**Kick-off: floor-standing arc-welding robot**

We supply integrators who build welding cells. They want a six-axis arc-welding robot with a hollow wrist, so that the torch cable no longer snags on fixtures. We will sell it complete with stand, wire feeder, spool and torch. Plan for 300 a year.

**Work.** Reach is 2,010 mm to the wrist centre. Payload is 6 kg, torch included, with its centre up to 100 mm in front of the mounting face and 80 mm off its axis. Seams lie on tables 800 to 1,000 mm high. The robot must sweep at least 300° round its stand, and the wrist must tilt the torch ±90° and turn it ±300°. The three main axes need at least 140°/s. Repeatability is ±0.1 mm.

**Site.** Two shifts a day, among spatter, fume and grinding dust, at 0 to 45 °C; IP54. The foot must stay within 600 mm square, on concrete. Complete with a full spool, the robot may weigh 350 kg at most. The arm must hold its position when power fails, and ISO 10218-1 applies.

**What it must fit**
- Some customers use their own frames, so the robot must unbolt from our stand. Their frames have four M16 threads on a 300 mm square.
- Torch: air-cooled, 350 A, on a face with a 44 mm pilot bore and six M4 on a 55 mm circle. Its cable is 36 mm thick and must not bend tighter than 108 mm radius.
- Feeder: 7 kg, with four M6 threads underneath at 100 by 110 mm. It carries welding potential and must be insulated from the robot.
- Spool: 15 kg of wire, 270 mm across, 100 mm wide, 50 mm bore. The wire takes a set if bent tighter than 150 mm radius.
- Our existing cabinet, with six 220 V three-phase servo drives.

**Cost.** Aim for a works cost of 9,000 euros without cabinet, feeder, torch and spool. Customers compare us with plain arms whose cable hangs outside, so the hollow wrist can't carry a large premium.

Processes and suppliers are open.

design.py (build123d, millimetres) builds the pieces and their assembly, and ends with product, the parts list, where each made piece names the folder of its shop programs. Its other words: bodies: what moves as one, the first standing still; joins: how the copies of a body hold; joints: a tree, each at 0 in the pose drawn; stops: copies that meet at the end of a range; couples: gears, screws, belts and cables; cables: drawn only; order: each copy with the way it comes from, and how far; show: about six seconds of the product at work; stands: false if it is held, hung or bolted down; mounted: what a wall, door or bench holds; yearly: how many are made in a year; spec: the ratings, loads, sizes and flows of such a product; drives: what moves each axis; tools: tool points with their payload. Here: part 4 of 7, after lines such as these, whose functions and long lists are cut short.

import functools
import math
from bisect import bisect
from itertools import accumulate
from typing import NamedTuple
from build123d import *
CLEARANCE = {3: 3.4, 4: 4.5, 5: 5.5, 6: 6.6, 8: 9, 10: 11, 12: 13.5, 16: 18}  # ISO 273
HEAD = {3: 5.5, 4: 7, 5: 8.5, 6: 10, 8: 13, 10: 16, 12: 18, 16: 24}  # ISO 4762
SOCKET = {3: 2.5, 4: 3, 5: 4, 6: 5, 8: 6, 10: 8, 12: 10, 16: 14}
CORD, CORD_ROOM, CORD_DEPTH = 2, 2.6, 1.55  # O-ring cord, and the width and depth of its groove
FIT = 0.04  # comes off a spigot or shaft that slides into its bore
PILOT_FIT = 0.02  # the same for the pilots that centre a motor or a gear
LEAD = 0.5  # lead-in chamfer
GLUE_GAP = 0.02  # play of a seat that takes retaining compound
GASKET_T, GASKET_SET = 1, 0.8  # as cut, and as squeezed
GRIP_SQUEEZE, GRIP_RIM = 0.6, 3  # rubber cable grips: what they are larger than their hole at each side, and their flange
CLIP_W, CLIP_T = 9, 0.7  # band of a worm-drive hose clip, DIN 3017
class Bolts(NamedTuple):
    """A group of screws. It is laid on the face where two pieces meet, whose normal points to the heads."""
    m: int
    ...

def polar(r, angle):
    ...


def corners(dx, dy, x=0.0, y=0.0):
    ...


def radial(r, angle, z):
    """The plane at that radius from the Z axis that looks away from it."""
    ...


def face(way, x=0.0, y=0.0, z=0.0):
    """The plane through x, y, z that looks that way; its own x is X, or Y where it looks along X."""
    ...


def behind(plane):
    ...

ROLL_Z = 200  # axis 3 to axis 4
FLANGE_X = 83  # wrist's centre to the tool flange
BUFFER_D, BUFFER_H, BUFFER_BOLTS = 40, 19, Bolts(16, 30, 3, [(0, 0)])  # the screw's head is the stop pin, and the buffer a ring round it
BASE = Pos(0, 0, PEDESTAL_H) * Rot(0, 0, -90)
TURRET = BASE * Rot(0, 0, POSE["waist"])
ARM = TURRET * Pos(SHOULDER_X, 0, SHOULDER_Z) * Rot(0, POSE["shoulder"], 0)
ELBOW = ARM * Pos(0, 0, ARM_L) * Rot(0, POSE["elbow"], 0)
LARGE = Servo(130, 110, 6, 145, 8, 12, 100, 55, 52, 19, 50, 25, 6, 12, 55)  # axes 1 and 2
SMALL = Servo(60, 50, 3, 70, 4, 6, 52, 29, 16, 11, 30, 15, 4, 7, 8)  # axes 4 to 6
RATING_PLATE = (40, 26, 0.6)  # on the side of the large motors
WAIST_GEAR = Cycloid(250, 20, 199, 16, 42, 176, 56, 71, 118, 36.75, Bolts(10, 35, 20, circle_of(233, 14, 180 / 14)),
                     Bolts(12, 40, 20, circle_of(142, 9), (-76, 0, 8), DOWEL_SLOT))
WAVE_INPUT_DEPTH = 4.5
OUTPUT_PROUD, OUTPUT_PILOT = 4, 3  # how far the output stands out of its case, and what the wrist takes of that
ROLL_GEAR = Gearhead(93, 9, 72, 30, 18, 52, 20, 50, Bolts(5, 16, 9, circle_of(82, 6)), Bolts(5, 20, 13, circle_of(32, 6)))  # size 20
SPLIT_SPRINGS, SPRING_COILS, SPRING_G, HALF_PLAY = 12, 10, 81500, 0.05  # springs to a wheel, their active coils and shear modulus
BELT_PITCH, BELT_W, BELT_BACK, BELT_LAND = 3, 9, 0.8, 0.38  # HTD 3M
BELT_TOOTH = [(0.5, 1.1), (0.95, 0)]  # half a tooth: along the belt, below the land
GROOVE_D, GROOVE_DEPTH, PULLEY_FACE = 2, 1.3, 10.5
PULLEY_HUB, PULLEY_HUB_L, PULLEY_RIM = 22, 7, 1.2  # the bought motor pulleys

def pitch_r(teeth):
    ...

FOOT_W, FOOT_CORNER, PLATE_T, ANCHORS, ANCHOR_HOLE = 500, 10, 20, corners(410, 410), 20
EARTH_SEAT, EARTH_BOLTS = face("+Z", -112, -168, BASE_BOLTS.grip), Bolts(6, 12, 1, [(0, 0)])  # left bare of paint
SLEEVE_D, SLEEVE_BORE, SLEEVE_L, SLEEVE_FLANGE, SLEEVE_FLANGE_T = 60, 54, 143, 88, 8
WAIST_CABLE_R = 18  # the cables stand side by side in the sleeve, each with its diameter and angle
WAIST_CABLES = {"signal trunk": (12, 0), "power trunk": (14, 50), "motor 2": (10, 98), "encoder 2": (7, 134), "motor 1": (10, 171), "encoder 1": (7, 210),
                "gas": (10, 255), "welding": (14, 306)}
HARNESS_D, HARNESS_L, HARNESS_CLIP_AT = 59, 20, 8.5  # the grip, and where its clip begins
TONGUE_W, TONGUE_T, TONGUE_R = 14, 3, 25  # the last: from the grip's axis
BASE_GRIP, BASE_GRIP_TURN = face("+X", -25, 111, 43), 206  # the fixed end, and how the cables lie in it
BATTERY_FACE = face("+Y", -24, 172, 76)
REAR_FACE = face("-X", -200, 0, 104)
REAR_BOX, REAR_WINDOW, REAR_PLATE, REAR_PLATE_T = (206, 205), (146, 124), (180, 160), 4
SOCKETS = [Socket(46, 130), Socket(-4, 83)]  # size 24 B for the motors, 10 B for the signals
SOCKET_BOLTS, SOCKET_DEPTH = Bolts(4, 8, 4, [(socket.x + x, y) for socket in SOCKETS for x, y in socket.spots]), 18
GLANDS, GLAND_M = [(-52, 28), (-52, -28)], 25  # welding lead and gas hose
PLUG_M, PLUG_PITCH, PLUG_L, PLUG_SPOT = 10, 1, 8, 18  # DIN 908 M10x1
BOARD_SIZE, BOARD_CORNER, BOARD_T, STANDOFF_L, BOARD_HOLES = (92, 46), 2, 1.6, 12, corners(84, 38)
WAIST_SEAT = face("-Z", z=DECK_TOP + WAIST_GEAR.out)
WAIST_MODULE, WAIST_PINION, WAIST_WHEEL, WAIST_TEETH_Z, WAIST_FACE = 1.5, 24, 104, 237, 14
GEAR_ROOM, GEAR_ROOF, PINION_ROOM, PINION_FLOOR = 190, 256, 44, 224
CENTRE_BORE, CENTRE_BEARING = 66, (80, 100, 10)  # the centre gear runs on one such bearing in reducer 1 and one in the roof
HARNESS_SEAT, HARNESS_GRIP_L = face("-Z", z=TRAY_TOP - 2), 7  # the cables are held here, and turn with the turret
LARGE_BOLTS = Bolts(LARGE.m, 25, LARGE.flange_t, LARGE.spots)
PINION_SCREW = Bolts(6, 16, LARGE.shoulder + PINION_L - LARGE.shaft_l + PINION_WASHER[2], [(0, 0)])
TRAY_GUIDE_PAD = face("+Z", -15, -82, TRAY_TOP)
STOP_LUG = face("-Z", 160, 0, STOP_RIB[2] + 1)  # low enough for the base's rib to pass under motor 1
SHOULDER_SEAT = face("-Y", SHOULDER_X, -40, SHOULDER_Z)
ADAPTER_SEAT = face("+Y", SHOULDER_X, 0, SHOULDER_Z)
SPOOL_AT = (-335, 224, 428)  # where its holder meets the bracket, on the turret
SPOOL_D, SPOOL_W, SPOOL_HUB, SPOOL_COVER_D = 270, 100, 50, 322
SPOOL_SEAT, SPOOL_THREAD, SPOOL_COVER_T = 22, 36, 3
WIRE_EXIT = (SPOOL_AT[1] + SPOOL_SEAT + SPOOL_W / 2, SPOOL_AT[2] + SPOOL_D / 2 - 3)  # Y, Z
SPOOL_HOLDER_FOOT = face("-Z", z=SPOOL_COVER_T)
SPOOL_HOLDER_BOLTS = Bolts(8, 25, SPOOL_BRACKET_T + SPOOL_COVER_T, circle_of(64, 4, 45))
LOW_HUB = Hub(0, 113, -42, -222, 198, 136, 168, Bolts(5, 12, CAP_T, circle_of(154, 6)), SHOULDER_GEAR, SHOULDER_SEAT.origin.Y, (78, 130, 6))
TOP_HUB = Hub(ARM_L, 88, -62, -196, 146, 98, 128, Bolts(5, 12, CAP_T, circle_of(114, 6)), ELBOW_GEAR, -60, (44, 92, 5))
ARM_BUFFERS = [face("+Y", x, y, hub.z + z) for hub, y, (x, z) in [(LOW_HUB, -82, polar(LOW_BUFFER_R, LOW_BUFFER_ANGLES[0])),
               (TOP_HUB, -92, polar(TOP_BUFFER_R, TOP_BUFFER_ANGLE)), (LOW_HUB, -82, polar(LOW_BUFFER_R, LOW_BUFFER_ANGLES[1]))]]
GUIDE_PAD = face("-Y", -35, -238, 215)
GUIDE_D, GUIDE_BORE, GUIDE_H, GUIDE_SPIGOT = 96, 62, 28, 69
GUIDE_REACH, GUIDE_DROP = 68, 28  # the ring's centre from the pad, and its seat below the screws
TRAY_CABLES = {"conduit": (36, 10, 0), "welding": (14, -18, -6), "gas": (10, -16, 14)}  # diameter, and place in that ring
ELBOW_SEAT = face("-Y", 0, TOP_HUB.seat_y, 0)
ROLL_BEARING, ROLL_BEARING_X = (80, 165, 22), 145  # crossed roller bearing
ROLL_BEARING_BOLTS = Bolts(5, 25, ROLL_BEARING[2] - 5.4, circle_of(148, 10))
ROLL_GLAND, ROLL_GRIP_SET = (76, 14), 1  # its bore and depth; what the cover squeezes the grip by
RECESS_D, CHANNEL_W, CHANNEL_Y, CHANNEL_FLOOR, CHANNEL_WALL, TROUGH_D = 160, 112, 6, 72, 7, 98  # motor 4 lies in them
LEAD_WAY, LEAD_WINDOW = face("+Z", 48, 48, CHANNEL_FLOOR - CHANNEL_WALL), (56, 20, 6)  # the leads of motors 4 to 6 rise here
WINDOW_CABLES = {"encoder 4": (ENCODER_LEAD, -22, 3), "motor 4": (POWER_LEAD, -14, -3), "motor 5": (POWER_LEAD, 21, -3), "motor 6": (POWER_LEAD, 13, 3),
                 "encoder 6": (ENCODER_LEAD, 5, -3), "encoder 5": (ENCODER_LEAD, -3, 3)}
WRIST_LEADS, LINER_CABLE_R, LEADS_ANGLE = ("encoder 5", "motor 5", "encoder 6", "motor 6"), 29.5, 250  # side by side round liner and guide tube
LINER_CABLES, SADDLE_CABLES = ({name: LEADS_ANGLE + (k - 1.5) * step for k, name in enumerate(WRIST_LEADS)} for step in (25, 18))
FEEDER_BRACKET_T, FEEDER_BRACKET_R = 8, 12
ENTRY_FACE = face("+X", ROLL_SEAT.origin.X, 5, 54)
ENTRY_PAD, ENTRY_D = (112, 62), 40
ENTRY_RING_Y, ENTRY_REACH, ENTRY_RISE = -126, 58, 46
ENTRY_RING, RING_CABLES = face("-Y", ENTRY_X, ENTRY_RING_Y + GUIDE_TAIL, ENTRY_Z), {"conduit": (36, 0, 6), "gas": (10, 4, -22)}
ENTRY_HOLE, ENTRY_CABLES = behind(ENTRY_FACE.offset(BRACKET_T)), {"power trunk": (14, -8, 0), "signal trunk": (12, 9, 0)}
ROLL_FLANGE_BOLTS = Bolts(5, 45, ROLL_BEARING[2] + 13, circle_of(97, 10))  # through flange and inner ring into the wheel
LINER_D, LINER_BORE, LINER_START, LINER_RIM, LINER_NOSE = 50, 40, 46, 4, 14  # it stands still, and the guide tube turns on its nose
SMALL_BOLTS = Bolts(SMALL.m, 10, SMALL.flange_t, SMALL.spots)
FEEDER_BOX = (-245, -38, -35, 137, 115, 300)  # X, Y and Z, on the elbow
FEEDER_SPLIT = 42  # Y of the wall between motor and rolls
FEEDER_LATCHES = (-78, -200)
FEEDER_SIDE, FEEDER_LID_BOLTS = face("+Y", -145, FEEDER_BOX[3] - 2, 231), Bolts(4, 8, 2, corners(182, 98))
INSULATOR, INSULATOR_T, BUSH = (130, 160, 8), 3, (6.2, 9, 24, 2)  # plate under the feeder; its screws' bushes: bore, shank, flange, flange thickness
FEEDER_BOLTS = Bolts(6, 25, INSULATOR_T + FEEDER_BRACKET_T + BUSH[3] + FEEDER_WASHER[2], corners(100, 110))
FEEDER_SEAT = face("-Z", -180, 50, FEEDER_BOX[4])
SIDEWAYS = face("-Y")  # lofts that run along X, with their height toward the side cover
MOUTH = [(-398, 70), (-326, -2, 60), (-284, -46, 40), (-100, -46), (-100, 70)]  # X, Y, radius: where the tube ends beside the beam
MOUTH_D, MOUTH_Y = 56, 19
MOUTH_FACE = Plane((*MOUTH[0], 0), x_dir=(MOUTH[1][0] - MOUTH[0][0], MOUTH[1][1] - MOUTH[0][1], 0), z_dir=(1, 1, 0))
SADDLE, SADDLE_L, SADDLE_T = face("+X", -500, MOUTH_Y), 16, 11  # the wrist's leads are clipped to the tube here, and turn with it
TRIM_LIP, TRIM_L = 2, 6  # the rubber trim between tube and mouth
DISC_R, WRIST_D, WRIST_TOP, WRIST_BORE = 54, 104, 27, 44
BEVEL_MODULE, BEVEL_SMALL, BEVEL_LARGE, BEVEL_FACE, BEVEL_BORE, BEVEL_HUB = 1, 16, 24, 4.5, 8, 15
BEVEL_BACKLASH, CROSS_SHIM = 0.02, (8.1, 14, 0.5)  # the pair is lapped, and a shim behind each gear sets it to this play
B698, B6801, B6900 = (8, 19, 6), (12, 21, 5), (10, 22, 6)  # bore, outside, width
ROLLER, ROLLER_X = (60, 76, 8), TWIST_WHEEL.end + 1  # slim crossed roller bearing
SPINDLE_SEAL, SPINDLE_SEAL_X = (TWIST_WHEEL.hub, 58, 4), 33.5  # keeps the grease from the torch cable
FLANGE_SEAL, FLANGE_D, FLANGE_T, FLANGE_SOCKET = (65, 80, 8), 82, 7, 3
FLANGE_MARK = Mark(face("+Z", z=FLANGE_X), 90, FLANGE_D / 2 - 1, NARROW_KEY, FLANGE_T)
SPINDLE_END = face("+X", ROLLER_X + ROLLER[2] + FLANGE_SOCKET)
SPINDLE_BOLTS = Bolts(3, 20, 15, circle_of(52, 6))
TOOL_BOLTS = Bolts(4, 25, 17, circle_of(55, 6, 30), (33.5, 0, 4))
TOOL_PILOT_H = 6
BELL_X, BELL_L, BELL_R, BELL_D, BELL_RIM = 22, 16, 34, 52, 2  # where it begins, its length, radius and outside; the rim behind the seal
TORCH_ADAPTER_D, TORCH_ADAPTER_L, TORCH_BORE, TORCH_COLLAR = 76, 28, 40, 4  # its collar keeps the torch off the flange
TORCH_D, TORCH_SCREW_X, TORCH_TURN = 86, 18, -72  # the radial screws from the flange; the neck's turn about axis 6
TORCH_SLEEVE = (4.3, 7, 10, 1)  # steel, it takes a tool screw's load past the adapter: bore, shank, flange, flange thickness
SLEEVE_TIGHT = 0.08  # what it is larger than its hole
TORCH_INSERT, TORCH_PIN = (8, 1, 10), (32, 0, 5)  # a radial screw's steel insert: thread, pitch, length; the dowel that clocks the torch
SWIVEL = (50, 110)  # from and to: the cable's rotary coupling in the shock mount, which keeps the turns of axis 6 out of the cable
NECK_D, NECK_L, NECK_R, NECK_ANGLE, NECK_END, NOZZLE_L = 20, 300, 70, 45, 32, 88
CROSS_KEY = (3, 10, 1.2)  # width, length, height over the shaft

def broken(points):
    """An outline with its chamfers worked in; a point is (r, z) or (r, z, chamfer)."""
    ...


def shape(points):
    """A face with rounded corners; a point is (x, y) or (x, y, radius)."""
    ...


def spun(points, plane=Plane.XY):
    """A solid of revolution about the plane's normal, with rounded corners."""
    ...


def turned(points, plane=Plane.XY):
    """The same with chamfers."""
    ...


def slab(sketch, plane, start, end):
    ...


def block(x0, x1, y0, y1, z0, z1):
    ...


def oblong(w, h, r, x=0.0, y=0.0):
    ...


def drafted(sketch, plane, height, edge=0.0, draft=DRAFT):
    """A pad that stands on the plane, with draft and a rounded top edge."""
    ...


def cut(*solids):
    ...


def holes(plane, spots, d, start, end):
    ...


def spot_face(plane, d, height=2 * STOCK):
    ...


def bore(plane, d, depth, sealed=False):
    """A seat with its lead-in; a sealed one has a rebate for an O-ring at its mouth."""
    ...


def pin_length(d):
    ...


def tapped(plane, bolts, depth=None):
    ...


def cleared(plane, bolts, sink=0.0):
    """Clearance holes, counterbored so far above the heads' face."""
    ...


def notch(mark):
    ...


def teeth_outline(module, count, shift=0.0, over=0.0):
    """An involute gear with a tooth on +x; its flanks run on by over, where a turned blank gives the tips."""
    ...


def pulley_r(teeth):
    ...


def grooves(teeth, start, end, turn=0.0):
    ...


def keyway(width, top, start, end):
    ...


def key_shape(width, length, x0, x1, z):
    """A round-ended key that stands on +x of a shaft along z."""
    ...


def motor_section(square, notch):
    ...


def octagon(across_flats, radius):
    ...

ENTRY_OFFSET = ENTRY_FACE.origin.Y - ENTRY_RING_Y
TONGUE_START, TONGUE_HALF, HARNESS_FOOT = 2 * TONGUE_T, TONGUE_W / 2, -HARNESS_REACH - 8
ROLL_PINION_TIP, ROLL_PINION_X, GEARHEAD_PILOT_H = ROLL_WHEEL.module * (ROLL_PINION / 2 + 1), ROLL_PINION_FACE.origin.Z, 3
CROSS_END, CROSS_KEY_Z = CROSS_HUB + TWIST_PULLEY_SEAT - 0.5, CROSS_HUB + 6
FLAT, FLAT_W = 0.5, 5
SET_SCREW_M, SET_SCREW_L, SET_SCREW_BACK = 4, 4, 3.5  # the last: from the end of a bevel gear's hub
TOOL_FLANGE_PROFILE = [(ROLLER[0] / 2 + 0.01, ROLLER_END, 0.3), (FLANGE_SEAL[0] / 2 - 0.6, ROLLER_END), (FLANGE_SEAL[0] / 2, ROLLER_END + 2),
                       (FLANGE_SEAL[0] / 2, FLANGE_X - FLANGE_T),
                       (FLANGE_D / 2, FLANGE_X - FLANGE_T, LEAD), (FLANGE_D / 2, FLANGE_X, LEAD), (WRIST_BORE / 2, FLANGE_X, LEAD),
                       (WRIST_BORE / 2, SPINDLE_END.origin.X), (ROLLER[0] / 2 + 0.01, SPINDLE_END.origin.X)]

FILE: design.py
def make_tool_flange():  # its bore is the tool's pilot, H7
    with BuildPart() as flange:
        add(turned(TOOL_FLANGE_PROFILE))
        cleared(Plane.XY.offset(SPINDLE_END.origin.X), SPINDLE_BOLTS, FLANGE_T)
        tapped(Plane.XY.offset(FLANGE_X), TOOL_BOLTS)
        notch(FLANGE_MARK)
    return flange.part


BELL_LIP, BELL_END = TORCH_BORE / 2 + BELL_R - math.sqrt(BELL_R ** 2 - BELL_L ** 2), FLANGE_X - TOOL_PILOT_H - 1
WRIST_LINER_PROFILE = [(BELL_LIP, BELL_X), (BELL_D / 2 + 0.03, BELL_X, LEAD), (BELL_D / 2 + 0.03, SPINDLE_SEAL_X - BELL_RIM),
                       (SPINDLE_SEAL[1] / 2 - 0.1, SPINDLE_SEAL_X - BELL_RIM), (SPINDLE_SEAL[1] / 2 - 0.1, SPINDLE_SEAL_X), (WRIST_BORE / 2 - 0.3, SPINDLE_SEAL_X),
                       (WRIST_BORE / 2 - 0.3, BELL_END, 0.3), (TORCH_BORE / 2, BELL_END, LEAD), (TORCH_BORE / 2, BELL_X + BELL_L)]


def make_wrist_liner():
    points = broken(WRIST_LINER_PROFILE)
    with BuildPart() as liner:
        with BuildSketch(Plane.XZ):
            with BuildLine():
                Polyline(points)
                RadiusArc(points[-1], points[0], -BELL_R)
            make_face()
        revolve(axis=Axis.Z)
    return liner.part


TORCH_ADAPTER_PROFILE = [(TORCH_BORE / 2, -TOOL_PILOT_H, LEAD), ((WRIST_BORE - FIT) / 2, -TOOL_PILOT_H, LEAD), ((WRIST_BORE - FIT) / 2, 0),
                         (TORCH_D / 2, 0, LEAD), (TORCH_D / 2, TORCH_COLLAR, LEAD), ((TORCH_ADAPTER_D - FIT) / 2, TORCH_COLLAR),
                         ((TORCH_ADAPTER_D - FIT) / 2, TORCH_ADAPTER_L, 1), (TORCH_BORE / 2, TORCH_ADAPTER_L, 1)]
TORCH_SCREWS = [radial(TORCH_ADAPTER_D / 2, a, TORCH_SCREW_X) for a in (60, 180, 300)]
TORCH_BOLTS, SLEEVE_HEAD_Z, INSERT_SUNK = Bolts(5, 12, 4, [(0, 0)]), TOOL_BOLTS.grip - TORCH_SLEEVE[3], 0.25
INSERT_DEPTH = TORCH_INSERT[2] + 2 * TORCH_INSERT[1]


def make_torch_adapter():
    with BuildPart() as adapter:
        add(turned(TORCH_ADAPTER_PROFILE))
        cleared(Plane.XY, TOOL_BOLTS)
        holes(Plane.XY, TOOL_BOLTS.spots, TORCH_SLEEVE[1], 0, SLEEVE_HEAD_Z)
        holes(Plane.XY, TOOL_BOLTS.spots, TORCH_SLEEVE[2] + 1, SLEEVE_HEAD_Z, TORCH_ADAPTER_L)
        holes(Plane.XY.offset(TORCH_ADAPTER_L), [TORCH_PIN[:2]], TORCH_PIN[2], -TORCH_PIN[2] - 1, 0)
        for plane in TORCH_SCREWS:
            holes(plane, [(0, 0)], TORCH_INSERT[0], -INSERT_DEPTH, 0)
    return adapter.part


# ================================================================ bought parts
def hexagon(across_flats, start, end):
    return slab(shape([polar(across_flats / math.sqrt(3), 60 * k) for k in range(6)]), Plane.XY, start, end)


def ring_of(bore_d, outer_d, start, end, edge=0.0):
    ends = [(outer_d / 2, z, edge) if edge else (outer_d / 2, z) for z in (start, end)]
    return turned([(bore_d / 2, start), *ends, (bore_d / 2, end)])


@functools.cache
def make_screw(m, length):  # ISO 4762
    with BuildPart() as screw:
        add(turned([(0, -length), (m / 2, -length, 0.1 * m), (m / 2, 0), (HEAD[m] / 2, 0), (HEAD[m] / 2, m, 0.1 * m), (0, m)]))
        cut(hexagon(SOCKET[m], 0.45 * m, m))
    return screw.part


def make_button_screw(m, length):  # ISO 7380
    with BuildPart() as screw:
        add(spun([(0, -length), (m / 2, -length), (m / 2, 0), (0.95 * m, 0), (0.95 * m, 0.55 * m, 0.45 * m), (0, 0.55 * m)]))
        cut(hexagon(0.6 * m, 0.1 * m, m))
    return screw.part


def make_set_screw(m, length):  # ISO 4026
    with BuildPart() as screw:
        add(turned([(0, -length), (m / 2, -length, 0.12 * m), (m / 2, 0), (0, 0)]))
        cut(hexagon(m / 2, -0.4 * length, 0))
    return screw.part


def make_dowel(d):  # ISO 2338
    return turned([(0, 0), (d / 2, 0, 0.1 * d), (d / 2, pin_length(d), 0.1 * d), (0, pin_length(d))])


def make_washer(size):
    return ring_of(*size[:2], 0, size[2])


def make_cross_key():  # DIN 6885 A
    top = B6900[0] / 2 + CROSS_KEY[2]
    return key_shape(*CROSS_KEY[:2], top - CROSS_KEY[0], top, CROSS_KEY_Z)


def make_o_ring(bore_d):
    return Solid.make_torus((bore_d + CORD) / 2, CORD / 2)


def make_screw_plug():
    with BuildPart() as plug:
        add(turned([(0, -PLUG_L), (PLUG_M / 2, -PLUG_L, LEAD), (PLUG_M / 2, 0), (7, 0), (7, 3, LEAD), (0, 3)]))
        cut(hexagon(5, -2, 3))
    return plug.part


def make_anchor():
    with BuildPart() as anchor:
        add(turned([(0, 0), (8, 0), (8, PLATE_T), (15, PLATE_T), (15, PLATE_T + 3), (8, PLATE_T + 3), (8, PLATE_T + 42, 1.5), (0, PLATE_T + 42)]))
        add(hexagon(24, PLATE_T + 3, PLATE_T + 17))
    return anchor.part


def make_buffer():
    with BuildPart() as buffer:
        add(spun([(0, 0), (BUFFER_D / 2, 0), (BUFFER_D / 2, BUFFER_H, 2), (0, BUFFER_H)]))
        cleared(Plane.XY, BUFFER_BOLTS)
        holes(Plane.XY, [(0, 0)], HEAD[BUFFER_BOLTS.m] + 0.4, BUFFER_BOLTS.grip, BUFFER_H)
    return buffer.part


def make_feeder_bush():
    bore_d, shank, flange, t = BUSH
    return turned([(bore_d / 2, 0.5 - FEEDER_BRACKET_T), (shank / 2, 0.5 - FEEDER_BRACKET_T), (shank / 2, 0), (flange / 2, 0), (flange / 2, t), (bore_d / 2, t)])


def make_mouth_trim():
    """It is squeezed between the guide tube and the mouth, and its lip covers the tube's end."""
    axis = face("+X", MOUTH[0][0] - 20, MOUTH_Y)
    with BuildPart() as trim:
        add([(axis * ring_of(inside, outside, 0, 140)) & slab(oblong(300, 100, 1), MOUTH_FACE, *ends)
             for inside, outside, ends in ((LINER_D - 2 * GRIP_SQUEEZE, MOUTH_D + 2 * GRIP_SQUEEZE, (-TRIM_L, 0)),
                                           (LINER_BORE, MOUTH_D + 2 * TRIM_LIP, (0, TRIM_LIP)))])
    return trim.part


def make_wheel_spring(wheel):
    outside, wire, _, fitted = wheel.spring
    return ring_of(outside - 2 * wire, outside, 0, fitted)


def make_snap_ring(wheel):
    t, width, d = wheel.ring
    with BuildPart() as ring:
        add(ring_of(d, d + 2 * width, wheel.start - HALF_PLAY - t, wheel.start - HALF_PLAY))
        cut(block(0, d, -2, 2, 0, wheel.start))
    return ring.part

def make_shaft_seal(size):
    r, h, w = size[0] / 2, (size[1] - size[0]) / 2, size[2]
    case = [(0.93, 0), (1, 0.1), (1, 0.9), (0.93, 1), (0.76, 1), (0.72, 0.95), (0.72, 0.28)]
    lip = [(0.3, 0.28), (0.25, 0.42), (0.3, 0.56), (0.38, 0.66), (0.36, 0.88), (0.23, 0.95), (0, 0.72), (0.205, 0.28), (0.22, 0)]
    return spun([(r + a * h, b * w) for a, b in case] + [(r + a * w, b * w) for a, b in lip])


def make_bearing_inner(size):
    return ring_of(size[0], size[0] + 0.3 * (size[1] - size[0]), 0, size[2])


def make_bearing_outer(size):
    d, outer, width = size
    race, rim = d / 2 + 0.15 * (outer - d) + 0.05, outer / 2 - 0.15 * (outer - d)
    return turned([(rim, 0), (outer / 2, 0, 0.2), (outer / 2, width, 0.2), (rim, width), (rim, width - 0.3), (race, width - 0.3), (race, 0.3), (rim, 0.3)])


def roller_ring(size, pitch, h, outer):
    """A ring of a crossed roller bearing; the rollers are drawn as one ridge on the inner ring."""
    p, width = pitch / 2, size[2]
    edge, side = (size[1] / 2, 0.25) if outer else (size[0] / 2, -0.25)
    track = [(p + side, width / 2 + h), (p + side + h, width / 2), (p + side, width / 2 - h)] if outer else [(p + side, width / 2 + h), (p, width / 2 + h),
        (p + h, width / 2), (p, width / 2 - h), (p + side, width / 2 - h)]
    return turned([(p + side, 0), (edge, 0, 0.4), (edge, width, 0.4), (p + side, width), *track])


def make_roller_ring(outer):
    return roller_ring(ROLLER, (ROLLER[0] + ROLLER[1]) / 2, 1.8, outer)


def make_roll_bearing(outer):
    with BuildPart() as ring:
        add(roller_ring(ROLL_BEARING, 124, 5, outer))
        if outer:
            cleared(Plane.XY, ROLL_BEARING_BOLTS, ROLL_BEARING[2])
        else:
            cleared(Plane.XY, ROLL_FLANGE_BOLTS)
    return ring.part


def servo_section(servo):
    with BuildSketch() as outline:
        add(motor_section(servo.square - 1, servo.square / 4))
        with Locations(*servo.spots):  # grooves that let the key reach the screws
            Circle(HEAD[servo.m] / 2 + 1.5, mode=Mode.SUBTRACT)
    return outline.sketch


def servo_plug(servo, z):
    """A plug on the motor's -y side."""
    side = face("-Y", 0, -servo.square / 2 + 6, z)
    if servo.plug < 20:
        return slab(oblong(22, 13, 2), side, 0, servo.plug + 6)
    h = servo.plug + 6
    return spun([(0, -12), (19, -12), (19, 0.2 * h), (14, 0.2 * h), (14, h / 3), (17, h / 3), (17, 0.6 * h), (14, 0.6 * h), (14, h, 4), (0, h)], side)


def make_servo_stator(servo):
    with BuildPart() as stator:
        add(slab(shape([(x, y, servo.square / 9) for x, y in corners(servo.square, servo.square)]), Plane.XY, -servo.flange_t, 0))
        add(slab(servo_section(servo), Plane.XY, -servo.stator_l, -servo.flange_t))
        add(ring_of(0, servo.pilot - PILOT_FIT, 0, servo.pilot_h, 0.4))
        add(servo_plug(servo, -servo.stator_l + servo.square / 6 + 3))
        if servo is LARGE:
            add(slab(oblong(*RATING_PLATE[1::-1], 2), face("+X", (servo.square - 1) / 2, 0, -0.65 * servo.stator_l), 0, RATING_PLATE[2]))
        cleared(face("-Z"), LARGE_BOLTS._replace(m=servo.m, grip=servo.flange_t, spots=servo.spots))
        holes(Plane.XY, [(0, 0)], servo.collar + 0.2, -servo.flange_t - 4, servo.pilot_h)
        holes(Plane.XY, [(0, 0)], servo.square / 2 + 0.8, -servo.stator_l, -servo.flange_t - 4)
    return stator.part


def make_servo_brake(servo):
    start = -servo.stator_l - servo.brake_l
    with BuildPart() as brake:
        add(slab(servo_section(servo), Plane.XY, start, -servo.stator_l))
        cut(ring_of(servo.square - 4, 2 * servo.square, -servo.stator_l - 1, -servo.stator_l))
        holes(Plane.XY, [(0, 0)], servo.shaft + 1.2, start, -servo.stator_l)
    return brake.part


def make_servo_encoder(servo):
    end = -servo.stator_l - servo.brake_l
    with BuildPart() as encoder:
        add(drafted(octagon(0.84 * servo.square, servo.square / 8), face("-Z", z=end), servo.encoder_l, servo.square / 20))
        add(servo_plug(servo._replace(plug=0.6 * servo.plug) if servo.plug > 40 else servo, end - servo.encoder_l / 2).moved(Pos(0, 0.06 * servo.square, 0)))
        holes(Plane.XY, [(0, 0)], servo.shaft + 1.2, end - servo.encoder_l / 2, end)
    return encoder.part


def make_servo_rotor(servo):
    r, tail, front = servo.shaft / 2 - 0.01, -servo.stator_l - servo.brake_l - servo.encoder_l / 2 + 0.5, servo.shoulder
    with BuildPart() as rotor:
        add(turned([(0, tail), (r + 0.5, tail), (r + 0.5, -servo.stator_l + 0.5), (servo.square / 4, -servo.stator_l + 0.5),
                    (servo.square / 4, -servo.flange_t - 4.5), (servo.collar / 2, -servo.flange_t - 4.5),
                    (servo.collar / 2, front), (r, front), (r, servo.shaft_l, LEAD), (0, servo.shaft_l)]))
        add(key_shape(servo.key - 0.02, 0.7 * servo.shaft_l, r - 2, servo.key_top, 0.6 * servo.shaft_l))
        if servo is LARGE:
            tapped(Plane.XY.offset(servo.shaft_l), PINION_SCREW)
    return rotor.part


def make_cycloid_case(gear):
    r, mid = (gear.body - PILOT_FIT) / 2, (gear.above - gear.below) / 2
    inner = gear.carrier / 2 + 0.4
    with BuildPart() as case:
        add(turned([(inner, -gear.below), (r, -gear.below, 1), (r, 0), (gear.flange / 2, 0, LEAD), (gear.flange / 2, gear.flange_t, LEAD), (r, gear.flange_t),
                    (r, gear.above, 1), (inner, gear.above),
                    (inner, mid + 10), (inner + 3, mid + 10), (inner + 3, mid - 10), (inner, mid - 10)]))
        cleared(Plane.XY, gear.case)
    return case.part


def make_cycloid_carrier(gear):
    """Output flange, hold flange, cycloid discs and cranks, as one."""
    r, mid, hollow = (gear.carrier - FIT) / 2, (gear.above - gear.below) / 2, gear.hollow / 2
    with BuildPart() as carrier:
        add(turned([(hollow, -gear.below), (r, -gear.below), (r, mid - 9.7), (r + 3, mid - 9.7), (r + 3, mid + 9.7), (r, mid + 9.7),
                    (r, gear.out, LEAD), (hollow, gear.out)]))
        cut(ring_of(gear.seal, gear.seal + 2 * CORD_ROOM, gear.out - CORD_DEPTH, gear.out))
        tapped(Plane.XY.offset(gear.out), gear.output)
        holes(Plane.XY, *gear.ways, -gear.below, gear.out)
        if gear is WAIST_GEAR:
            cut(centre_gear_journal(0.1))
    return carrier.part


def centre_gear_journal(play=0.0):
    """The hub by which the centre gear runs in reducer 1; its ball bearing is drawn as a ridge."""
    z, r = -WAIST_GEAR.below, CENTRE_BEARING[0] / 2 + play
    return turned([(0, z - 1), (r, z - 1), (r, z + 6 - play), (r + 6, z + 6 - play), (r + 6, z + 12 + play), (r, z + 12 + play),
                   (r, z + 16 + play), (0, z + 16 + play)])


def key_screw(servo, z):
    """The top of a set screw that bears on the motor's key."""
    return face("+X", servo.key_top + SET_SCREW_L, 0, z)


def make_input_gear(gear, servo, motor_z):
    """The reducer's first-stage gear, bored and keyed for the motor whose flange lies at motor_z."""
    start, end, r = motor_z + servo.shoulder, motor_z + servo.shaft_l + 2, gear.hollow / 2
    with BuildPart() as stem:
        add(turned([(servo.shaft / 2, start, LEAD), (17, start, LEAD), (17, end + 4), (r - 4, end + 10), (r - 4, gear.out - 16), (r - 0.3, gear.out - 16),
                    (r - 0.3, gear.out - 4, LEAD), (0, gear.out - 4),
                    (0, end), (servo.shaft / 2, end)]))
        keyway(servo.key, servo.key_top + 0.3, start, end)
        holes(key_screw(servo, motor_z + 0.6 * servo.shaft_l), [(0, 0)], SET_SCREW_M, -SET_SCREW_L, 2)
    return stem.part


def make_centre_gear():
    top, roof, (d, _, width) = WAIST_SEAT.origin.Z - WAIST_TEETH_Z, WAIST_SEAT.origin.Z - GEAR_ROOF, CENTRE_BEARING
    with BuildPart() as wheel:
        add(slab(teeth_outline(WAIST_MODULE, WAIST_WHEEL), Plane.XY, top - WAIST_FACE, top))
        add([ring_of(0, 90, top, -WAIST_GEAR.below - 0.3), centre_gear_journal()])
        add(turned([(0, roof - width), (d / 2, roof - width, LEAD), (d / 2, roof), (d / 2 + 3, roof), (d / 2 + 3, top), (0, top)]))
        holes(Plane.XY, [(0, 0)], CENTRE_BORE, roof - width, 0)
    return wheel.part


def make_wave_housing(gear):
    r = (gear.body - FIT) / 2
    with BuildPart() as case:
        add(turned([(gear.shaft / 2 + 0.45, -gear.depth), (r, -gear.depth, 0.8), (r, 0), (gear.flange / 2, 0), (gear.flange / 2, gear.flange_t),
                    (r, gear.flange_t), (r, gear.out - OUTPUT_PROUD, 0.8),
                    (gear.out_d / 2 + 0.45, gear.out - OUTPUT_PROUD), (gear.out_d / 2 + 0.45, 2), (gear.shaft / 2 + 0.45, 2)]))
        cleared(Plane.XY, gear.case)
    return case.part


def make_wave_output(gear):
    with BuildPart() as disc:
        add(turned([(gear.shaft / 2 + 0.45, 2.3), ((gear.out_d - FIT) / 2, 2.3, LEAD), ((gear.out_d - FIT) / 2, gear.out, LEAD),
                    (gear.shaft / 2 + 2.5, gear.out), (gear.shaft / 2 + 2.5, gear.out - 1), (gear.shaft / 2 + 0.45, gear.out - 1)]))
        tapped(Plane.XY.offset(gear.out), gear.output, 1.5 * gear.output.m)
    return disc.part


def make_wave_input(gear):
    with BuildPart() as shaft:
        add(turned([((gear.bore + GLUE_GAP) / 2, gear.tail), (gear.in_d / 2, gear.tail), (gear.in_d / 2, -gear.depth - 0.4),
                    (gear.shaft / 2, -gear.depth - 0.4), (gear.shaft / 2, gear.out + 1, LEAD), ((gear.bore + GLUE_GAP) / 2, gear.out + 1, LEAD)]))
        tapped(face("-Z", z=gear.tail), gear.input, WAVE_INPUT_DEPTH)
    return shaft.part


GEARHEAD_BACK, GEARHEAD_HUB = face("-Z", z=-ROLL_GEAR.back), 24


def make_gearhead_case():
    gear, r, top = ROLL_GEAR, (ROLL_GEAR.body - PILOT_FIT) / 2, ROLL_GEAR.out - OUTPUT_PROUD
    with BuildPart() as case:
        add(turned([(0, -gear.back + 1), (SMALL.square / 2 - 1, -gear.back + 1), (SMALL.square / 2 - 1, -gear.flange_t), (gear.flange / 2, -gear.flange_t, LEAD),
                    (gear.flange / 2, 0, LEAD), (r, 0), (r, top, 0.8), (gear.out_d / 2 + 0.45, top), (gear.out_d / 2 + 0.45, 2), (0, 2)]))
        add(slab(oblong(SMALL.square, SMALL.square, 6), GEARHEAD_BACK, -8, 0))
        bore(GEARHEAD_BACK, SMALL.pilot, SMALL.pilot_h + 0.5)
        holes(Plane.XY, [(0, 0)], GEARHEAD_HUB + 0.6, -gear.back, 2)
        cleared(face("-Z"), gear.case)
        tapped(GEARHEAD_BACK, SMALL_BOLTS)
    return case.part


def make_gearhead_output():
    gear = ROLL_GEAR
    with BuildPart() as disc:
        add(ring_of(0, gear.out_d, 2.3, gear.out, LEAD))
        bore(Plane.XY.offset(gear.out), gear.pilot, GEARHEAD_PILOT_H + 1)
        tapped(Plane.XY.offset(gear.out), gear.output)
    return disc.part


def make_gearhead_input():
    """The wave generator's hub, keyed for the motor."""
    start = SMALL.shoulder - ROLL_GEAR.back
    with BuildPart() as hub:
        add(ring_of(SMALL.shaft, GEARHEAD_HUB, start, 2))
        keyway(SMALL.key, SMALL.key_top + 0.3, start, 2)
    return hub.part


def make_motor_pulley(teeth):
    """Its belt runs about z = 0, and its hub lies below."""
    half, r = PULLEY_FACE / 2, pulley_r(teeth)
    low = -half - PULLEY_RIM
    with BuildPart() as pulley:
        add(turned([(SMALL.shaft / 2, low - PULLEY_HUB_L), (PULLEY_HUB / 2, low - PULLEY_HUB_L), (PULLEY_HUB / 2, low), (r + 2, low), (r + 2, -half),
                    (r, -half), (r, half), (r + 2, half),
                    (r + 2, -low), (SMALL.shaft / 2, -low)]))
        grooves(teeth, -half, half)
        keyway(SMALL.key, SMALL.key_top + 0.3, low - PULLEY_HUB_L, -low)
        holes(PULLEY_SET_SCREW, [(0, 0)], SET_SCREW_M, -PULLEY_HUB / 2, 1)
    return pulley.part


PULLEY_SET_SCREW = key_screw(SMALL, -PULLEY_FACE / 2 - PULLEY_RIM - PULLEY_HUB_L / 2)


def make_belt(belt):
    r1, r2, a = pitch_r(belt.driven), pitch_r(belt.driver), belt.slant
    run = belt.span * math.cos(a)

    def point(s, h):  # s along the pitch line, clockwise from the top of the driven pulley, and h outside it
        if s < run:
            return (r1 + h) * math.sin(a) + s * math.cos(a), (r1 + h) * math.cos(a) - s * math.sin(a)
        if (s := s - run) < r2 * (math.pi - 2 * a):
            return belt.span + (r2 + h) * math.sin(a + s / r2), (r2 + h) * math.cos(a + s / r2)
        if (s := s - r2 * (math.pi - 2 * a)) < run:
            return belt.span + (r2 + h) * math.sin(a) - s * math.cos(a), -(r2 + h) * math.cos(a) - s * math.sin(a)
        return (r1 + h) * math.sin(a - (s - run) / r1), -(r1 + h) * math.cos(a - (s - run) / r1)

    half = [(u, -BELT_LAND - depth) for u, depth in BELT_TOOTH]
    inside = [point((k + 0.5) * BELT_PITCH + u, h) for k in range(belt.teeth) for u, h in [(-u, h) for u, h in half[::-1]] + half]
    (x1, y1), (x2, y2) = point(0, BELT_BACK), point(run, BELT_BACK)
    back = Wire([Edge.make_line((x1, y1), (x2, y2)), Edge.make_three_point_arc((x2, y2), (belt.span + r2 + BELT_BACK, 0), (x2, -y2)),
                 Edge.make_line((x2, -y2), (x1, -y1)), Edge.make_three_point_arc((x1, -y1), (-r1 - BELT_BACK, 0), (x1, y1))])
    with BuildPart() as loop:
        add(slab(Face(back, [Wire.make_polygon(inside)]), Plane.XY, -BELT_W / 2, BELT_W / 2))
    return loop.part


def bevel_set_screw(back):
    return face("+X", BEVEL_BORE / 2 - FLAT + SET_SCREW_L, 0, back - SET_SCREW_BACK)


def make_bevel_gear(count, mate, back):
    """A straight bevel gear with its apex at the origin, its hub up z, and a tooth on +x."""
    m, cone = BEVEL_MODULE, math.atan2(count, mate)
    far = m * math.hypot(count, mate) / 2
    near, r = 1 - BEVEL_FACE / far, far * math.tan(cone)  # r: pitch radius of the spur gear on the back cone
    at = lambda h, share=1: (share * (far * math.sin(cone) + h * math.cos(cone)), share * (far * math.cos(cone) - h * math.sin(cone)))
    involute = lambda radius: (lambda a: math.tan(a) - a)(math.acos(min(r * math.cos(math.radians(20)) / radius, 1)))
    width = lambda h: (r + h) * ((math.pi * m / 2 - BEVEL_BACKLASH / 2) / (2 * r) + involute(r) - involute(r + h))
    heights = [h * m for h in (-1.5, -0.5, 0, 0.5, 0.95)]
    tooth = Solid.make_loft([Wire.make_polygon([(at(h, share)[0], way * width(h) * share, at(h, share)[1]) for way in (1, -1) for h in heights[::way]])
                             for share in (0.995, near + 0.005)], ruled=True)
    root, toe, heel = at(-1.25 * m), at(-1.25 * m, near), at(-2 * m)
    with BuildPart() as gear:
        add(turned([(BEVEL_BORE / 2, toe[1] + 0.3), (toe[0] - 0.3, toe[1] + 0.3), toe, root, heel, (BEVEL_HUB / 2, heel[1] + 1.2),
                    (BEVEL_HUB / 2, back), (BEVEL_BORE / 2, back)]))
        add([Rot(0, 0, 360 * k / count) * tooth for k in range(count)])
        holes(Plane.XY, [(0, 0)], BEVEL_BORE + GLUE_GAP, 0, back)
        holes(bevel_set_screw(back), [(0, 0)], SET_SCREW_M, -7, 4)
    return gear.part


def make_connector(socket):
    """A bulkhead socket with its plug and hood; the cable leaves along +y."""
    (w, h), hood = socket.window, socket.pitch - 11
    with BuildPart() as connector:
        add(slab(oblong(43, socket.pitch + 11, 4), Plane.XY, 0, SOCKET_BOLTS.grip))
        add(drafted(oblong(41, hood, 6), Plane.XY.offset(SOCKET_BOLTS.grip), 62, 10))
        add(slab(oblong(45, hood - 32, 3), Plane.XY, 18, 26))  # locking lever
        add(slab(oblong(w - 2, h - 4, 3), Plane.XY, -SOCKET_DEPTH, 0))
        add(spun([(0, 0), (12, 0), (12, 22, 3), (0, 22)], face("+Y", 0, hood / 2 - 6, 44)))
        cleared(Plane.XY, SOCKET_BOLTS._replace(spots=socket.spots))
    return connector.part


def make_gland():  # M25
    with BuildPart() as gland:
        add(spun([(7.5, -12), (GLAND_M / 2, -12), (GLAND_M / 2, 0), (15, 0), (15, 28, 6), (7.5, 28)]))
        add([hexagon(32, 0, 6), hexagon(32, 12, 20)])
        holes(Plane.XY, [(0, 0)], 15, -12, 28)
    return gland.part


def cable_grip(plug, cables, length):
    """A split rubber plug that holds each cable; its flange seats on z = 0. A cable is (diameter, x, y)."""
    with BuildPart() as grip:
        add(plug)
        for d, x, y in cables:
            holes(Plane.XY, [(x, y)], d, -GRIP_RIM, length)
    return grip.part


def round_grip(hole, cables, length=14):
    r = hole / 2
    return cable_grip(turned([(0, -GRIP_RIM), (r + GRIP_RIM, -GRIP_RIM), (r + GRIP_RIM, 0), (r + GRIP_SQUEEZE, 0), (r + GRIP_SQUEEZE, length, 1.5),
                              (0, length)]), cables, length)


def keyed_grip(turn, plug=0.0):
    """A grip of the harness on z = 0, with the slot for its tongue on +x, the cables turned by so much, and a plug below."""
    r = SLEEVE_BORE / 2 + GRIP_SQUEEZE
    with BuildPart() as grip:
        add(ring_of(0, HARNESS_D, 0, HARNESS_L, 1))
        if plug:
            add(turned([(0, -plug), (r, -plug, 1.5), (r, 0), (0, 0)]))
        cut(block(TONGUE_R, HARNESS_D, -TONGUE_HALF, TONGUE_HALF, 0, HARNESS_L))
        for d, angle in WAIST_CABLES.values():
            holes(Plane.XY, [polar(WAIST_CABLE_R, angle + turn)], d, -plug, HARNESS_L)
    return grip.part


def make_harness_grip():
    return keyed_grip(-90, HARNESS_GRIP_L)


def make_base_grip():
    return keyed_grip(BASE_GRIP_TURN - 180)


def hose_clip(inside, worm):
    """A worm-drive clip on z = 0, drawn tight round an outline; its worm's housing stands on that plane."""
    with BuildPart() as clip:
        with BuildSketch():
            add(inside)
            offset(amount=CLIP_T)
        extrude(amount=CLIP_W)
        add(slab(oblong(CLIP_W + 2, 14, 2), worm, 0.2, 9))
        add(worm * Pos(0, 0, 5) * Rot(-90, 0, 0) * hexagon(7, 0, 13))
        cut(slab(inside, Plane.XY, -2, CLIP_W + 2))
    return clip.part


def make_harness_clip():
    r = math.hypot(TONGUE_R + TONGUE_T, TONGUE_HALF)
    with BuildSketch() as inside:
        Circle(r)
    return hose_clip(inside.sketch, radial(r, 180, CLIP_W / 2))


def round_saddle(more=0.0):
    """The line round the guide tube and the saddle on it."""
    with BuildSketch() as outline:
        SlotCenterPoint(polar((SADDLE_T + more) / 2, LEADS_ANGLE), (0, 0), LINER_D)
    return outline.sketch


def make_lead_saddle():
    with BuildPart() as saddle:
        with BuildSketch():
            add(round_saddle(GRIP_SQUEEZE))
            Circle(LINER_D / 2, mode=Mode.SUBTRACT)
            Rectangle(2 * LINER_D, LINER_D - 6, rotation=LEADS_ANGLE, mode=Mode.INTERSECT)
        extrude(amount=SADDLE_L)
        lead_holes(SADDLE_CABLES, SADDLE_L)
    return saddle.part


def make_lead_clip():
    return hose_clip(round_saddle(), radial(LINER_D / 2, 105, CLIP_W / 2))


def lead_holes(angles, length):
    for name, angle in angles.items():
        holes(Plane.XY, [polar(LINER_CABLE_R, angle)], WINDOW_CABLES[name][0], 0, length)


def make_roll_grip():
    """A split rubber ring that the roll cover squeezes round the liner and the wrist's leads."""
    length = ROLL_GLAND[1] - LINER_RIM + ROLL_GRIP_SET
    with BuildPart() as grip:
        add(ring_of(LINER_D - GRIP_SQUEEZE, ROLL_GLAND[0] + GRIP_SQUEEZE, 0, length, 1))
        lead_holes(LINER_CABLES, length)
    return grip.part


def make_turret_grip():
    return round_grip(GUIDE_BORE, TRAY_CABLES.values(), GUIDE_H)


def make_conduit_grip():
    return round_grip(GUIDE_BORE, RING_CABLES.values(), GUIDE_H)


def make_entry_grip():
    return round_grip(ENTRY_D, ENTRY_CABLES.values())


def make_lead_grip():
    w, h, r = LEAD_WINDOW
    plug = [slab(oblong(w + 2 * more, h + 2 * more, r + more), Plane.XY, *ends)
            for more, ends in ((GRIP_RIM, (-GRIP_RIM, 0)), (GRIP_SQUEEZE, (0, CHANNEL_WALL)))]
    return cable_grip(plug, WINDOW_CABLES.values(), CHANNEL_WALL)


RING_TERMINAL_HOLE = 6.4  # hole in the ring
RING_TERMINAL_B = 12  # ring's outer diameter
RING_TERMINAL_T = 1  # ring thickness
RING_TERMINAL_F = 13  # from the stud's axis to the sleeve
RING_TERMINAL_H = 13.5  # sleeve length
RING_TERMINAL_BARREL = 5.6  # barrel's outer diameter; its bore is BARREL - 2 T
RING_TERMINAL_BARRELL = 6.2  # barrel length
RING_TERMINAL_SLEEVE = 6.7  # sleeve diameter before crimping


def make_ring_terminal_terminal():
    with BuildPart() as terminal:
        with BuildSketch():
            Circle(RING_TERMINAL_B / 2)
            with Locations((RING_TERMINAL_F / 2 - 0.1, 0)):
                Rectangle(RING_TERMINAL_F - 0.2, 0.85 * RING_TERMINAL_BARREL)  # the neck, which runs into the barrel
            Circle(RING_TERMINAL_HOLE / 2, mode=Mode.SUBTRACT)
        extrude(amount=RING_TERMINAL_T)
        with BuildSketch(Plane.YZ.offset(RING_TERMINAL_F - 0.8)):
            with Locations((0, RING_TERMINAL_BARREL / 2)):
                Circle(RING_TERMINAL_BARREL / 2)
                Circle(RING_TERMINAL_BARREL / 2 - RING_TERMINAL_T, mode=Mode.SUBTRACT)
        extrude(amount=RING_TERMINAL_BARRELL)
    return terminal.part


def make_ring_terminal_sleeve():
    with BuildPart() as sleeve:
        with BuildSketch(Plane.YZ.offset(RING_TERMINAL_F)):
            with Locations((0, RING_TERMINAL_BARREL / 2)):
                Circle(RING_TERMINAL_SLEEVE / 2)
                Circle(RING_TERMINAL_BARREL / 2 + 0.03, mode=Mode.SUBTRACT)
        extrude(amount=RING_TERMINAL_H)
        fillet(sleeve.edges().filter_by(GeomType.CIRCLE).group_by(Axis.X)[-1].sort_by(SortBy.RADIUS)[-1], 0.2)
    return sleeve.part


def make_gland_nut():
    with BuildPart() as nut:
        add(hexagon(32, -5, 0))
        holes(Plane.XY, [(0, 0)], GLAND_M, -5, 0)
    return nut.part


def make_standoff():
    with BuildPart() as standoff:
        add(hexagon(5.5, 0, STANDOFF_L))
        holes(Plane.XY, [(0, 0)], 3, 0, STANDOFF_L)
    return standoff.part


def feeder_door_catches():
    """The door's hinge pin and the hooks of its two latches."""
    x0, x1, y0, _, z0, z1 = FEEDER_BOX
    return [Solid.make_cylinder(3, x1 - x0 - 2, face("+X", x0 + 1, y0 + 4.5, z0 + 22)),
            *(block(x - 8, x + 8, FEEDER_SPLIT + 12, FEEDER_SPLIT + 16, z1 - 8, z1) for x in FEEDER_LATCHES)]


def make_feeder_case():
    """The motor's side of the feeder, with its front panel, outlet, current stud and gas valve."""
    x0, x1, y0, y1, z0, z1 = FEEDER_BOX
    with BuildPart() as case:
        add(slab(oblong(y1 - y0 - 4, z1 - z0 - 2, 8, (y0 + y1) / 2, (z0 + z1) / 2 - 1), face("+X"), x0, x1))
        cut(block(x0 + 4, x1 - 4, y0, FEEDER_SPLIT, z0 + 14, z1))
        cut(block(x0, x1, y0, FEEDER_SPLIT, z1 - 62, z1))
        add(spun([(0, 0), (26, 0), (26, 12), (22, 12), (22, 30, 3), (0, 30)], face("+X", x1, 0, ROLL_Z)))  # torch socket
        add(spun([(0, 0), (14, 0), (14, 10), (6, 10), (6, 24), (0, 24)], face("+X", x1, y1 - 35, z0 + 28)))  # current stud
        add([spun([(0, 0), (13, 0), (13, 8), (10, 8), (10, 20, 2), (0, 20)], face("+X", x1, y1 - 45, z1 - dz)) for dz in (30, 66)])  # control sockets
        add(spun([(0, 0), (8, 0), (8, 22, 2), (0, 22)], face("-X", x0, 0, ROLL_Z)))  # wire inlet
        add(slab(oblong(46, 30, 6, x1 - 70, z0 + 36), SIDEWAYS, -y1 - 12, -y1 + 3))  # gas valve
        side = face("-Y", 0, FEEDER_SPLIT, ROLL_Z)
        add([spun([(0, 0), (15, 0), (15, 36, 1), (0, 36)], side).moved(Pos(x, 0, z)) for x, z in corners(56, 31, (x0 + x1) / 2)])  # four 30 mm rolls
        add(slab(oblong(130, 84, 10, (x0 + x1) / 2), side, 0, 20))
        tapped(FEEDER_SEAT, FEEDER_BOLTS)
        tapped(FEEDER_SIDE, FEEDER_LID_BOLTS)
        cut(*feeder_door_catches())
    return case.part


def make_feeder_lid():
    """The louvred sheet over the motor's side."""
    x0, x1, _, y1, z0, z1 = FEEDER_BOX
    with BuildPart() as lid:
        add(slab(shape([(FEEDER_SPLIT + 1, z1), (y1, z1, 10), (y1, z0 + 58), (y1 - 2, z0 + 58), (y1 - 2, z1 - 2, 8),
                        (FEEDER_SPLIT + 1, z1 - 2)]), face("+X"), x0, x1 - 6))
        add([slab(shape([(y1 - 1, z), (y1 + 4, z), (y1 - 1, z + 11)]), face("+X"), x - 32, x + 32) for x in (x1 - 58, x0 + 58)
             for z in range(z0 + 68, z0 + 124, 16)])
        add(block(x0 - 20, x0 + 82, y1 - 2, y1, z0 - 6, z0 + 44) + block(x0, x0 + 82, y1 - 2, y1, z0, z0 + 60))  # tab that the leads are tied to
        cleared(FEEDER_SIDE, FEEDER_LID_BOLTS)
        cut(*feeder_door_catches())
    return lid.part


def make_feeder_door():
    """The door over the rolls, with its two latches."""
    x0, x1, y0, _, z0, z1 = FEEDER_BOX
    with BuildPart() as door:
        add(slab(shape([(y0, z0 + 16), (FEEDER_SPLIT, z0 + 16), (FEEDER_SPLIT, z1), (y0, z1, 10)]), face("+X"), x0, x1))
        cut(block(x0 + 2, x1 - 2, y0 + 2, FEEDER_SPLIT, z0, z1 - 2), block(x0, x1, y0 + 2, FEEDER_SPLIT, z0, z1 - 62))
        add([slab(oblong(24, 44, 4, x, FEEDER_SPLIT), Plane.XY, z1, z1 + 8) for x in FEEDER_LATCHES] + feeder_door_catches())
    return door.part


def spool_spindle(play=0.0):
    """What the hub turns on; the friction brake is drawn as its head."""
    return turned([(0, SPOOL_SEAT - 4), (10 + play, SPOOL_SEAT - 4), (10 + play, 104 - play), (16 + play, 104 - play),
                   (16 + play, 110 + play), (0, 110 + play)])


def make_spool_holder():
    with BuildPart() as holder:
        add([ring_of(0, 92, SPOOL_COVER_T, SPOOL_SEAT - 4), spool_spindle()])
        tapped(SPOOL_HOLDER_FOOT, SPOOL_HOLDER_BOLTS)
    return holder.part


def make_spool_hub():
    start, end = SPOOL_SEAT - 3.5, SPOOL_SEAT + SPOOL_W
    with BuildPart() as hub:
        add(turned([(0, start), (46, start), (46, SPOOL_SEAT), (SPOOL_HUB / 2, SPOOL_SEAT), (SPOOL_HUB / 2, end - 2), (SPOOL_THREAD / 2, end - 2),
                    (SPOOL_THREAD / 2, end + 20, 1), (0, end + 20)]))
        cut(spool_spindle(0.1))
    return hub.part


def make_spool_nut():
    return spun([(SPOOL_THREAD / 2, 0), (42, 0), (42, 8), (26, 10), (24, 21, 3), (SPOOL_THREAD / 2, 21)])


def make_spool_cover():
    r, t, h = SPOOL_COVER_D / 2, SPOOL_COVER_T, SPOOL_SEAT + SPOOL_W + 10
    with BuildPart() as cover:
        add(spun([(0, 0), (r, 0, 12), (r - 5, h), (r - 5 - t, h), (r - t, t, 9), (0, t)]))
        cleared(SPOOL_HOLDER_FOOT, SPOOL_HOLDER_BOLTS)
        holes(face("-X", 0, SPOOL_AT[2] - WIRE_EXIT[1], WIRE_EXIT[0] - SPOOL_AT[1]), [(0, 0)], 12, 0, r)
    return cover.part


def make_spool():
    r, hub = SPOOL_D / 2, SPOOL_HUB / 2 + 0.75
    with BuildPart() as spool:
        add(spun([(hub, 0), (r, 0), (r, 7), (80, 7), (80, SPOOL_W - 7), (r, SPOOL_W - 7), (r, SPOOL_W), (hub, SPOOL_W)]))
        pocket = slab(shape([polar(radius, way * 4) for radius, way in ((78, -1), (r - 10, -1), (r - 10, 1), (78, 1))]), Plane.XY, SPOOL_W - 4.5, SPOOL_W)
        cut(*(Rot(0, 0, 12 * k) * pocket for k in range(30)))  # ribs
        cut(ring_of(92, 140, SPOOL_W - 40, SPOOL_W))
    return spool.part


def make_wire():
    return ring_of(160, SPOOL_D - 14, 7, SPOOL_W - 7)


def make_torch_sleeve():
    bore_d, hole, flange, t = TORCH_SLEEVE
    shank = hole + SLEEVE_TIGHT
    return turned([(bore_d / 2, 0), (shank / 2, 0, 0.2), (shank / 2, SLEEVE_HEAD_Z), (flange / 2, SLEEVE_HEAD_Z), (flange / 2, SLEEVE_HEAD_Z + t),
                   (bore_d / 2, SLEEVE_HEAD_Z + t)])


def make_torch_insert():
    return ring_of(TORCH_BOLTS.m, TORCH_INSERT[0], -TORCH_INSERT[2], 0, 0.4)


def make_torch_swivel(play=0.0):
    """The cable's half of the rotary coupling; its bearing and its contacts are drawn as one ridge."""
    r, (start, end) = TORCH_BORE / 2 - 0.05 + play, SWIVEL
    return turned([(0, start), (r, start), (r, start + 10 - play), (r + 4, start + 10 - play), (r + 4, end - 10 + play), (r, end - 10 + play), (r, end), (0, end)])


def make_shock_mount():
    r, socket = TORCH_D / 2, TORCH_ADAPTER_D / 2
    with BuildPart() as mount:
        add(spun([(socket, TORCH_COLLAR), (r, TORCH_COLLAR), (r, 58), (r + 2, 60), (r + 2, 68), (r - 1, 70), (r - 1, 78), (r + 0.5, 80),
                  (r - 2, 92), (r - 6, 96), (r - 7, 108), (r - 5, 110), (r - 6, 118), (28, 124),
                  (26, 160, 10), (14, 182), (NECK_D / 2, 182), (NECK_D / 2, 150), (0, 150), (0, SWIVEL[1]), (TORCH_BORE / 2, SWIVEL[1]),
                  (TORCH_BORE / 2, TORCH_ADAPTER_L), (socket, TORCH_ADAPTER_L)]))
        cut(make_torch_swivel(0.05))
        holes(Plane.XY.offset(TORCH_ADAPTER_L), [TORCH_PIN[:2]], TORCH_PIN[2] + 0.02, 0, TORCH_PIN[2] + 1)
        for plane in TORCH_SCREWS:
            holes(plane, [(0, 0)], CLEARANCE[TORCH_BOLTS.m], -1, TORCH_BOLTS.grip)
            spot_face(plane.offset(TORCH_BOLTS.grip), 11)
    return mount.part


NECK_BEND = Pos(NECK_R, 0, NECK_L) * Rot(0, NECK_ANGLE, 0) * Pos(-NECK_R, 0, 0)  # where the swan neck runs straight again


def make_torch_neck():
    with BuildPart() as neck:
        with BuildSketch(Plane.XY.offset(NECK_L)) as tube:
            Circle(NECK_D / 2)
        extrude(amount=150 - NECK_L)
        revolve(tube.sketch, Axis((NECK_R, 0, NECK_L), (0, 1, 0)), NECK_ANGLE)
        add(NECK_BEND * Solid.make_cylinder(NECK_D / 2, NECK_END))
    return neck.part


def make_torch_nozzle():
    """Gas nozzle, with the contact tip and the wire's end."""
    return spun([(NECK_D / 2, -12), (13, -12), (13, NOZZLE_L - 30), (9, NOZZLE_L), (7.5, NOZZLE_L), (7.5, NOZZLE_L - 30), (3, NOZZLE_L - 30),
                 (2.5, NOZZLE_L - 2), (0.6, NOZZLE_L - 2),
                 (0.6, NOZZLE_L + 12), (0, NOZZLE_L + 12), (0, 0), (NECK_D / 2, 0)])


# ================================================================ where the pieces sit
def on(link, plane, turn=0.0):
    return link * plane.location * Rot(0, 0, turn)


def at_spots(place, spots, z=0.0):
    return [place * Pos(x, y, z) for x, y in spots]


FLIP = Rot(180, 0, 0)
GUSSET_TURNS = [Rot(0, 0, 90 * k) for k in range(4)]
REAR_PANEL, BATTERY_PANEL = on(BASE, REAR_FACE.offset(GASKET_SET)), on(BASE, BATTERY_FACE.offset(GASKET_SET))
EARTH_LUG = on(BASE, EARTH_SEAT, -90)
BATTERY_BOARD = BATTERY_PANEL * Pos(0, 0, -STANDOFF_L) * FLIP
CONNECTORS = at_spots(REAR_PANEL, [(socket.x, 0) for socket in SOCKETS], REAR_PLATE_T)
HARNESS_ENDS = [on(TURRET, behind(HARNESS_SEAT), 90), on(BASE, BASE_GRIP, 180)]
ADAPTER = on(TURRET, ADAPTER_SEAT)
BUFFERS = [on(TURRET, STOP_LUG)] + [on(ARM, plane) for plane in ARM_BUFFERS]
FEEDER_BASE = on(ELBOW, FEEDER_SEAT)

FEEDER_BUSHES = at_spots(FEEDER_BASE, FEEDER_BOLTS.spots, INSULATOR_T + FEEDER_BRACKET_T)
SPOOL_HOLDER = on(TURRET, face("+Y", *SPOOL_AT))
SPOOL = SPOOL_HOLDER * Pos(0, 0, SPOOL_SEAT)
GUIDES = [on(link, pad, 180) * Pos(0, GUIDE_DROP, 0) for link, pad in ((TURRET, TRAY_GUIDE_PAD), (ARM, GUIDE_PAD))]
ENTRY_GUIDE = on(ELBOW, ENTRY_FACE, 90) * Pos(0, ENTRY_OFFSET, 0)
CONDUIT_RINGS = [*(on(guide, face("+Y", z=GUIDE_REACH)) for guide in GUIDES), on(ENTRY_GUIDE, face("+Y", ENTRY_RISE, 0, ENTRY_REACH))]

# Axes 1 to 3: a cycloidal reducer's case on one link and its carrier on the other.
WAIST_CASE, WAIST_CARRIER = on(TURRET, WAIST_SEAT), on(BASE, WAIST_SEAT)
SHOULDER_CASE, SHOULDER_CARRIER = on(TURRET, SHOULDER_SEAT), on(ARM, face("-Y", 0, LOW_HUB.seat_y))
ELBOW_CASE, ELBOW_CARRIER = on(ELBOW, ELBOW_SEAT), on(ARM, face("-Y", 0, TOP_HUB.seat_y, TOP_HUB.z))
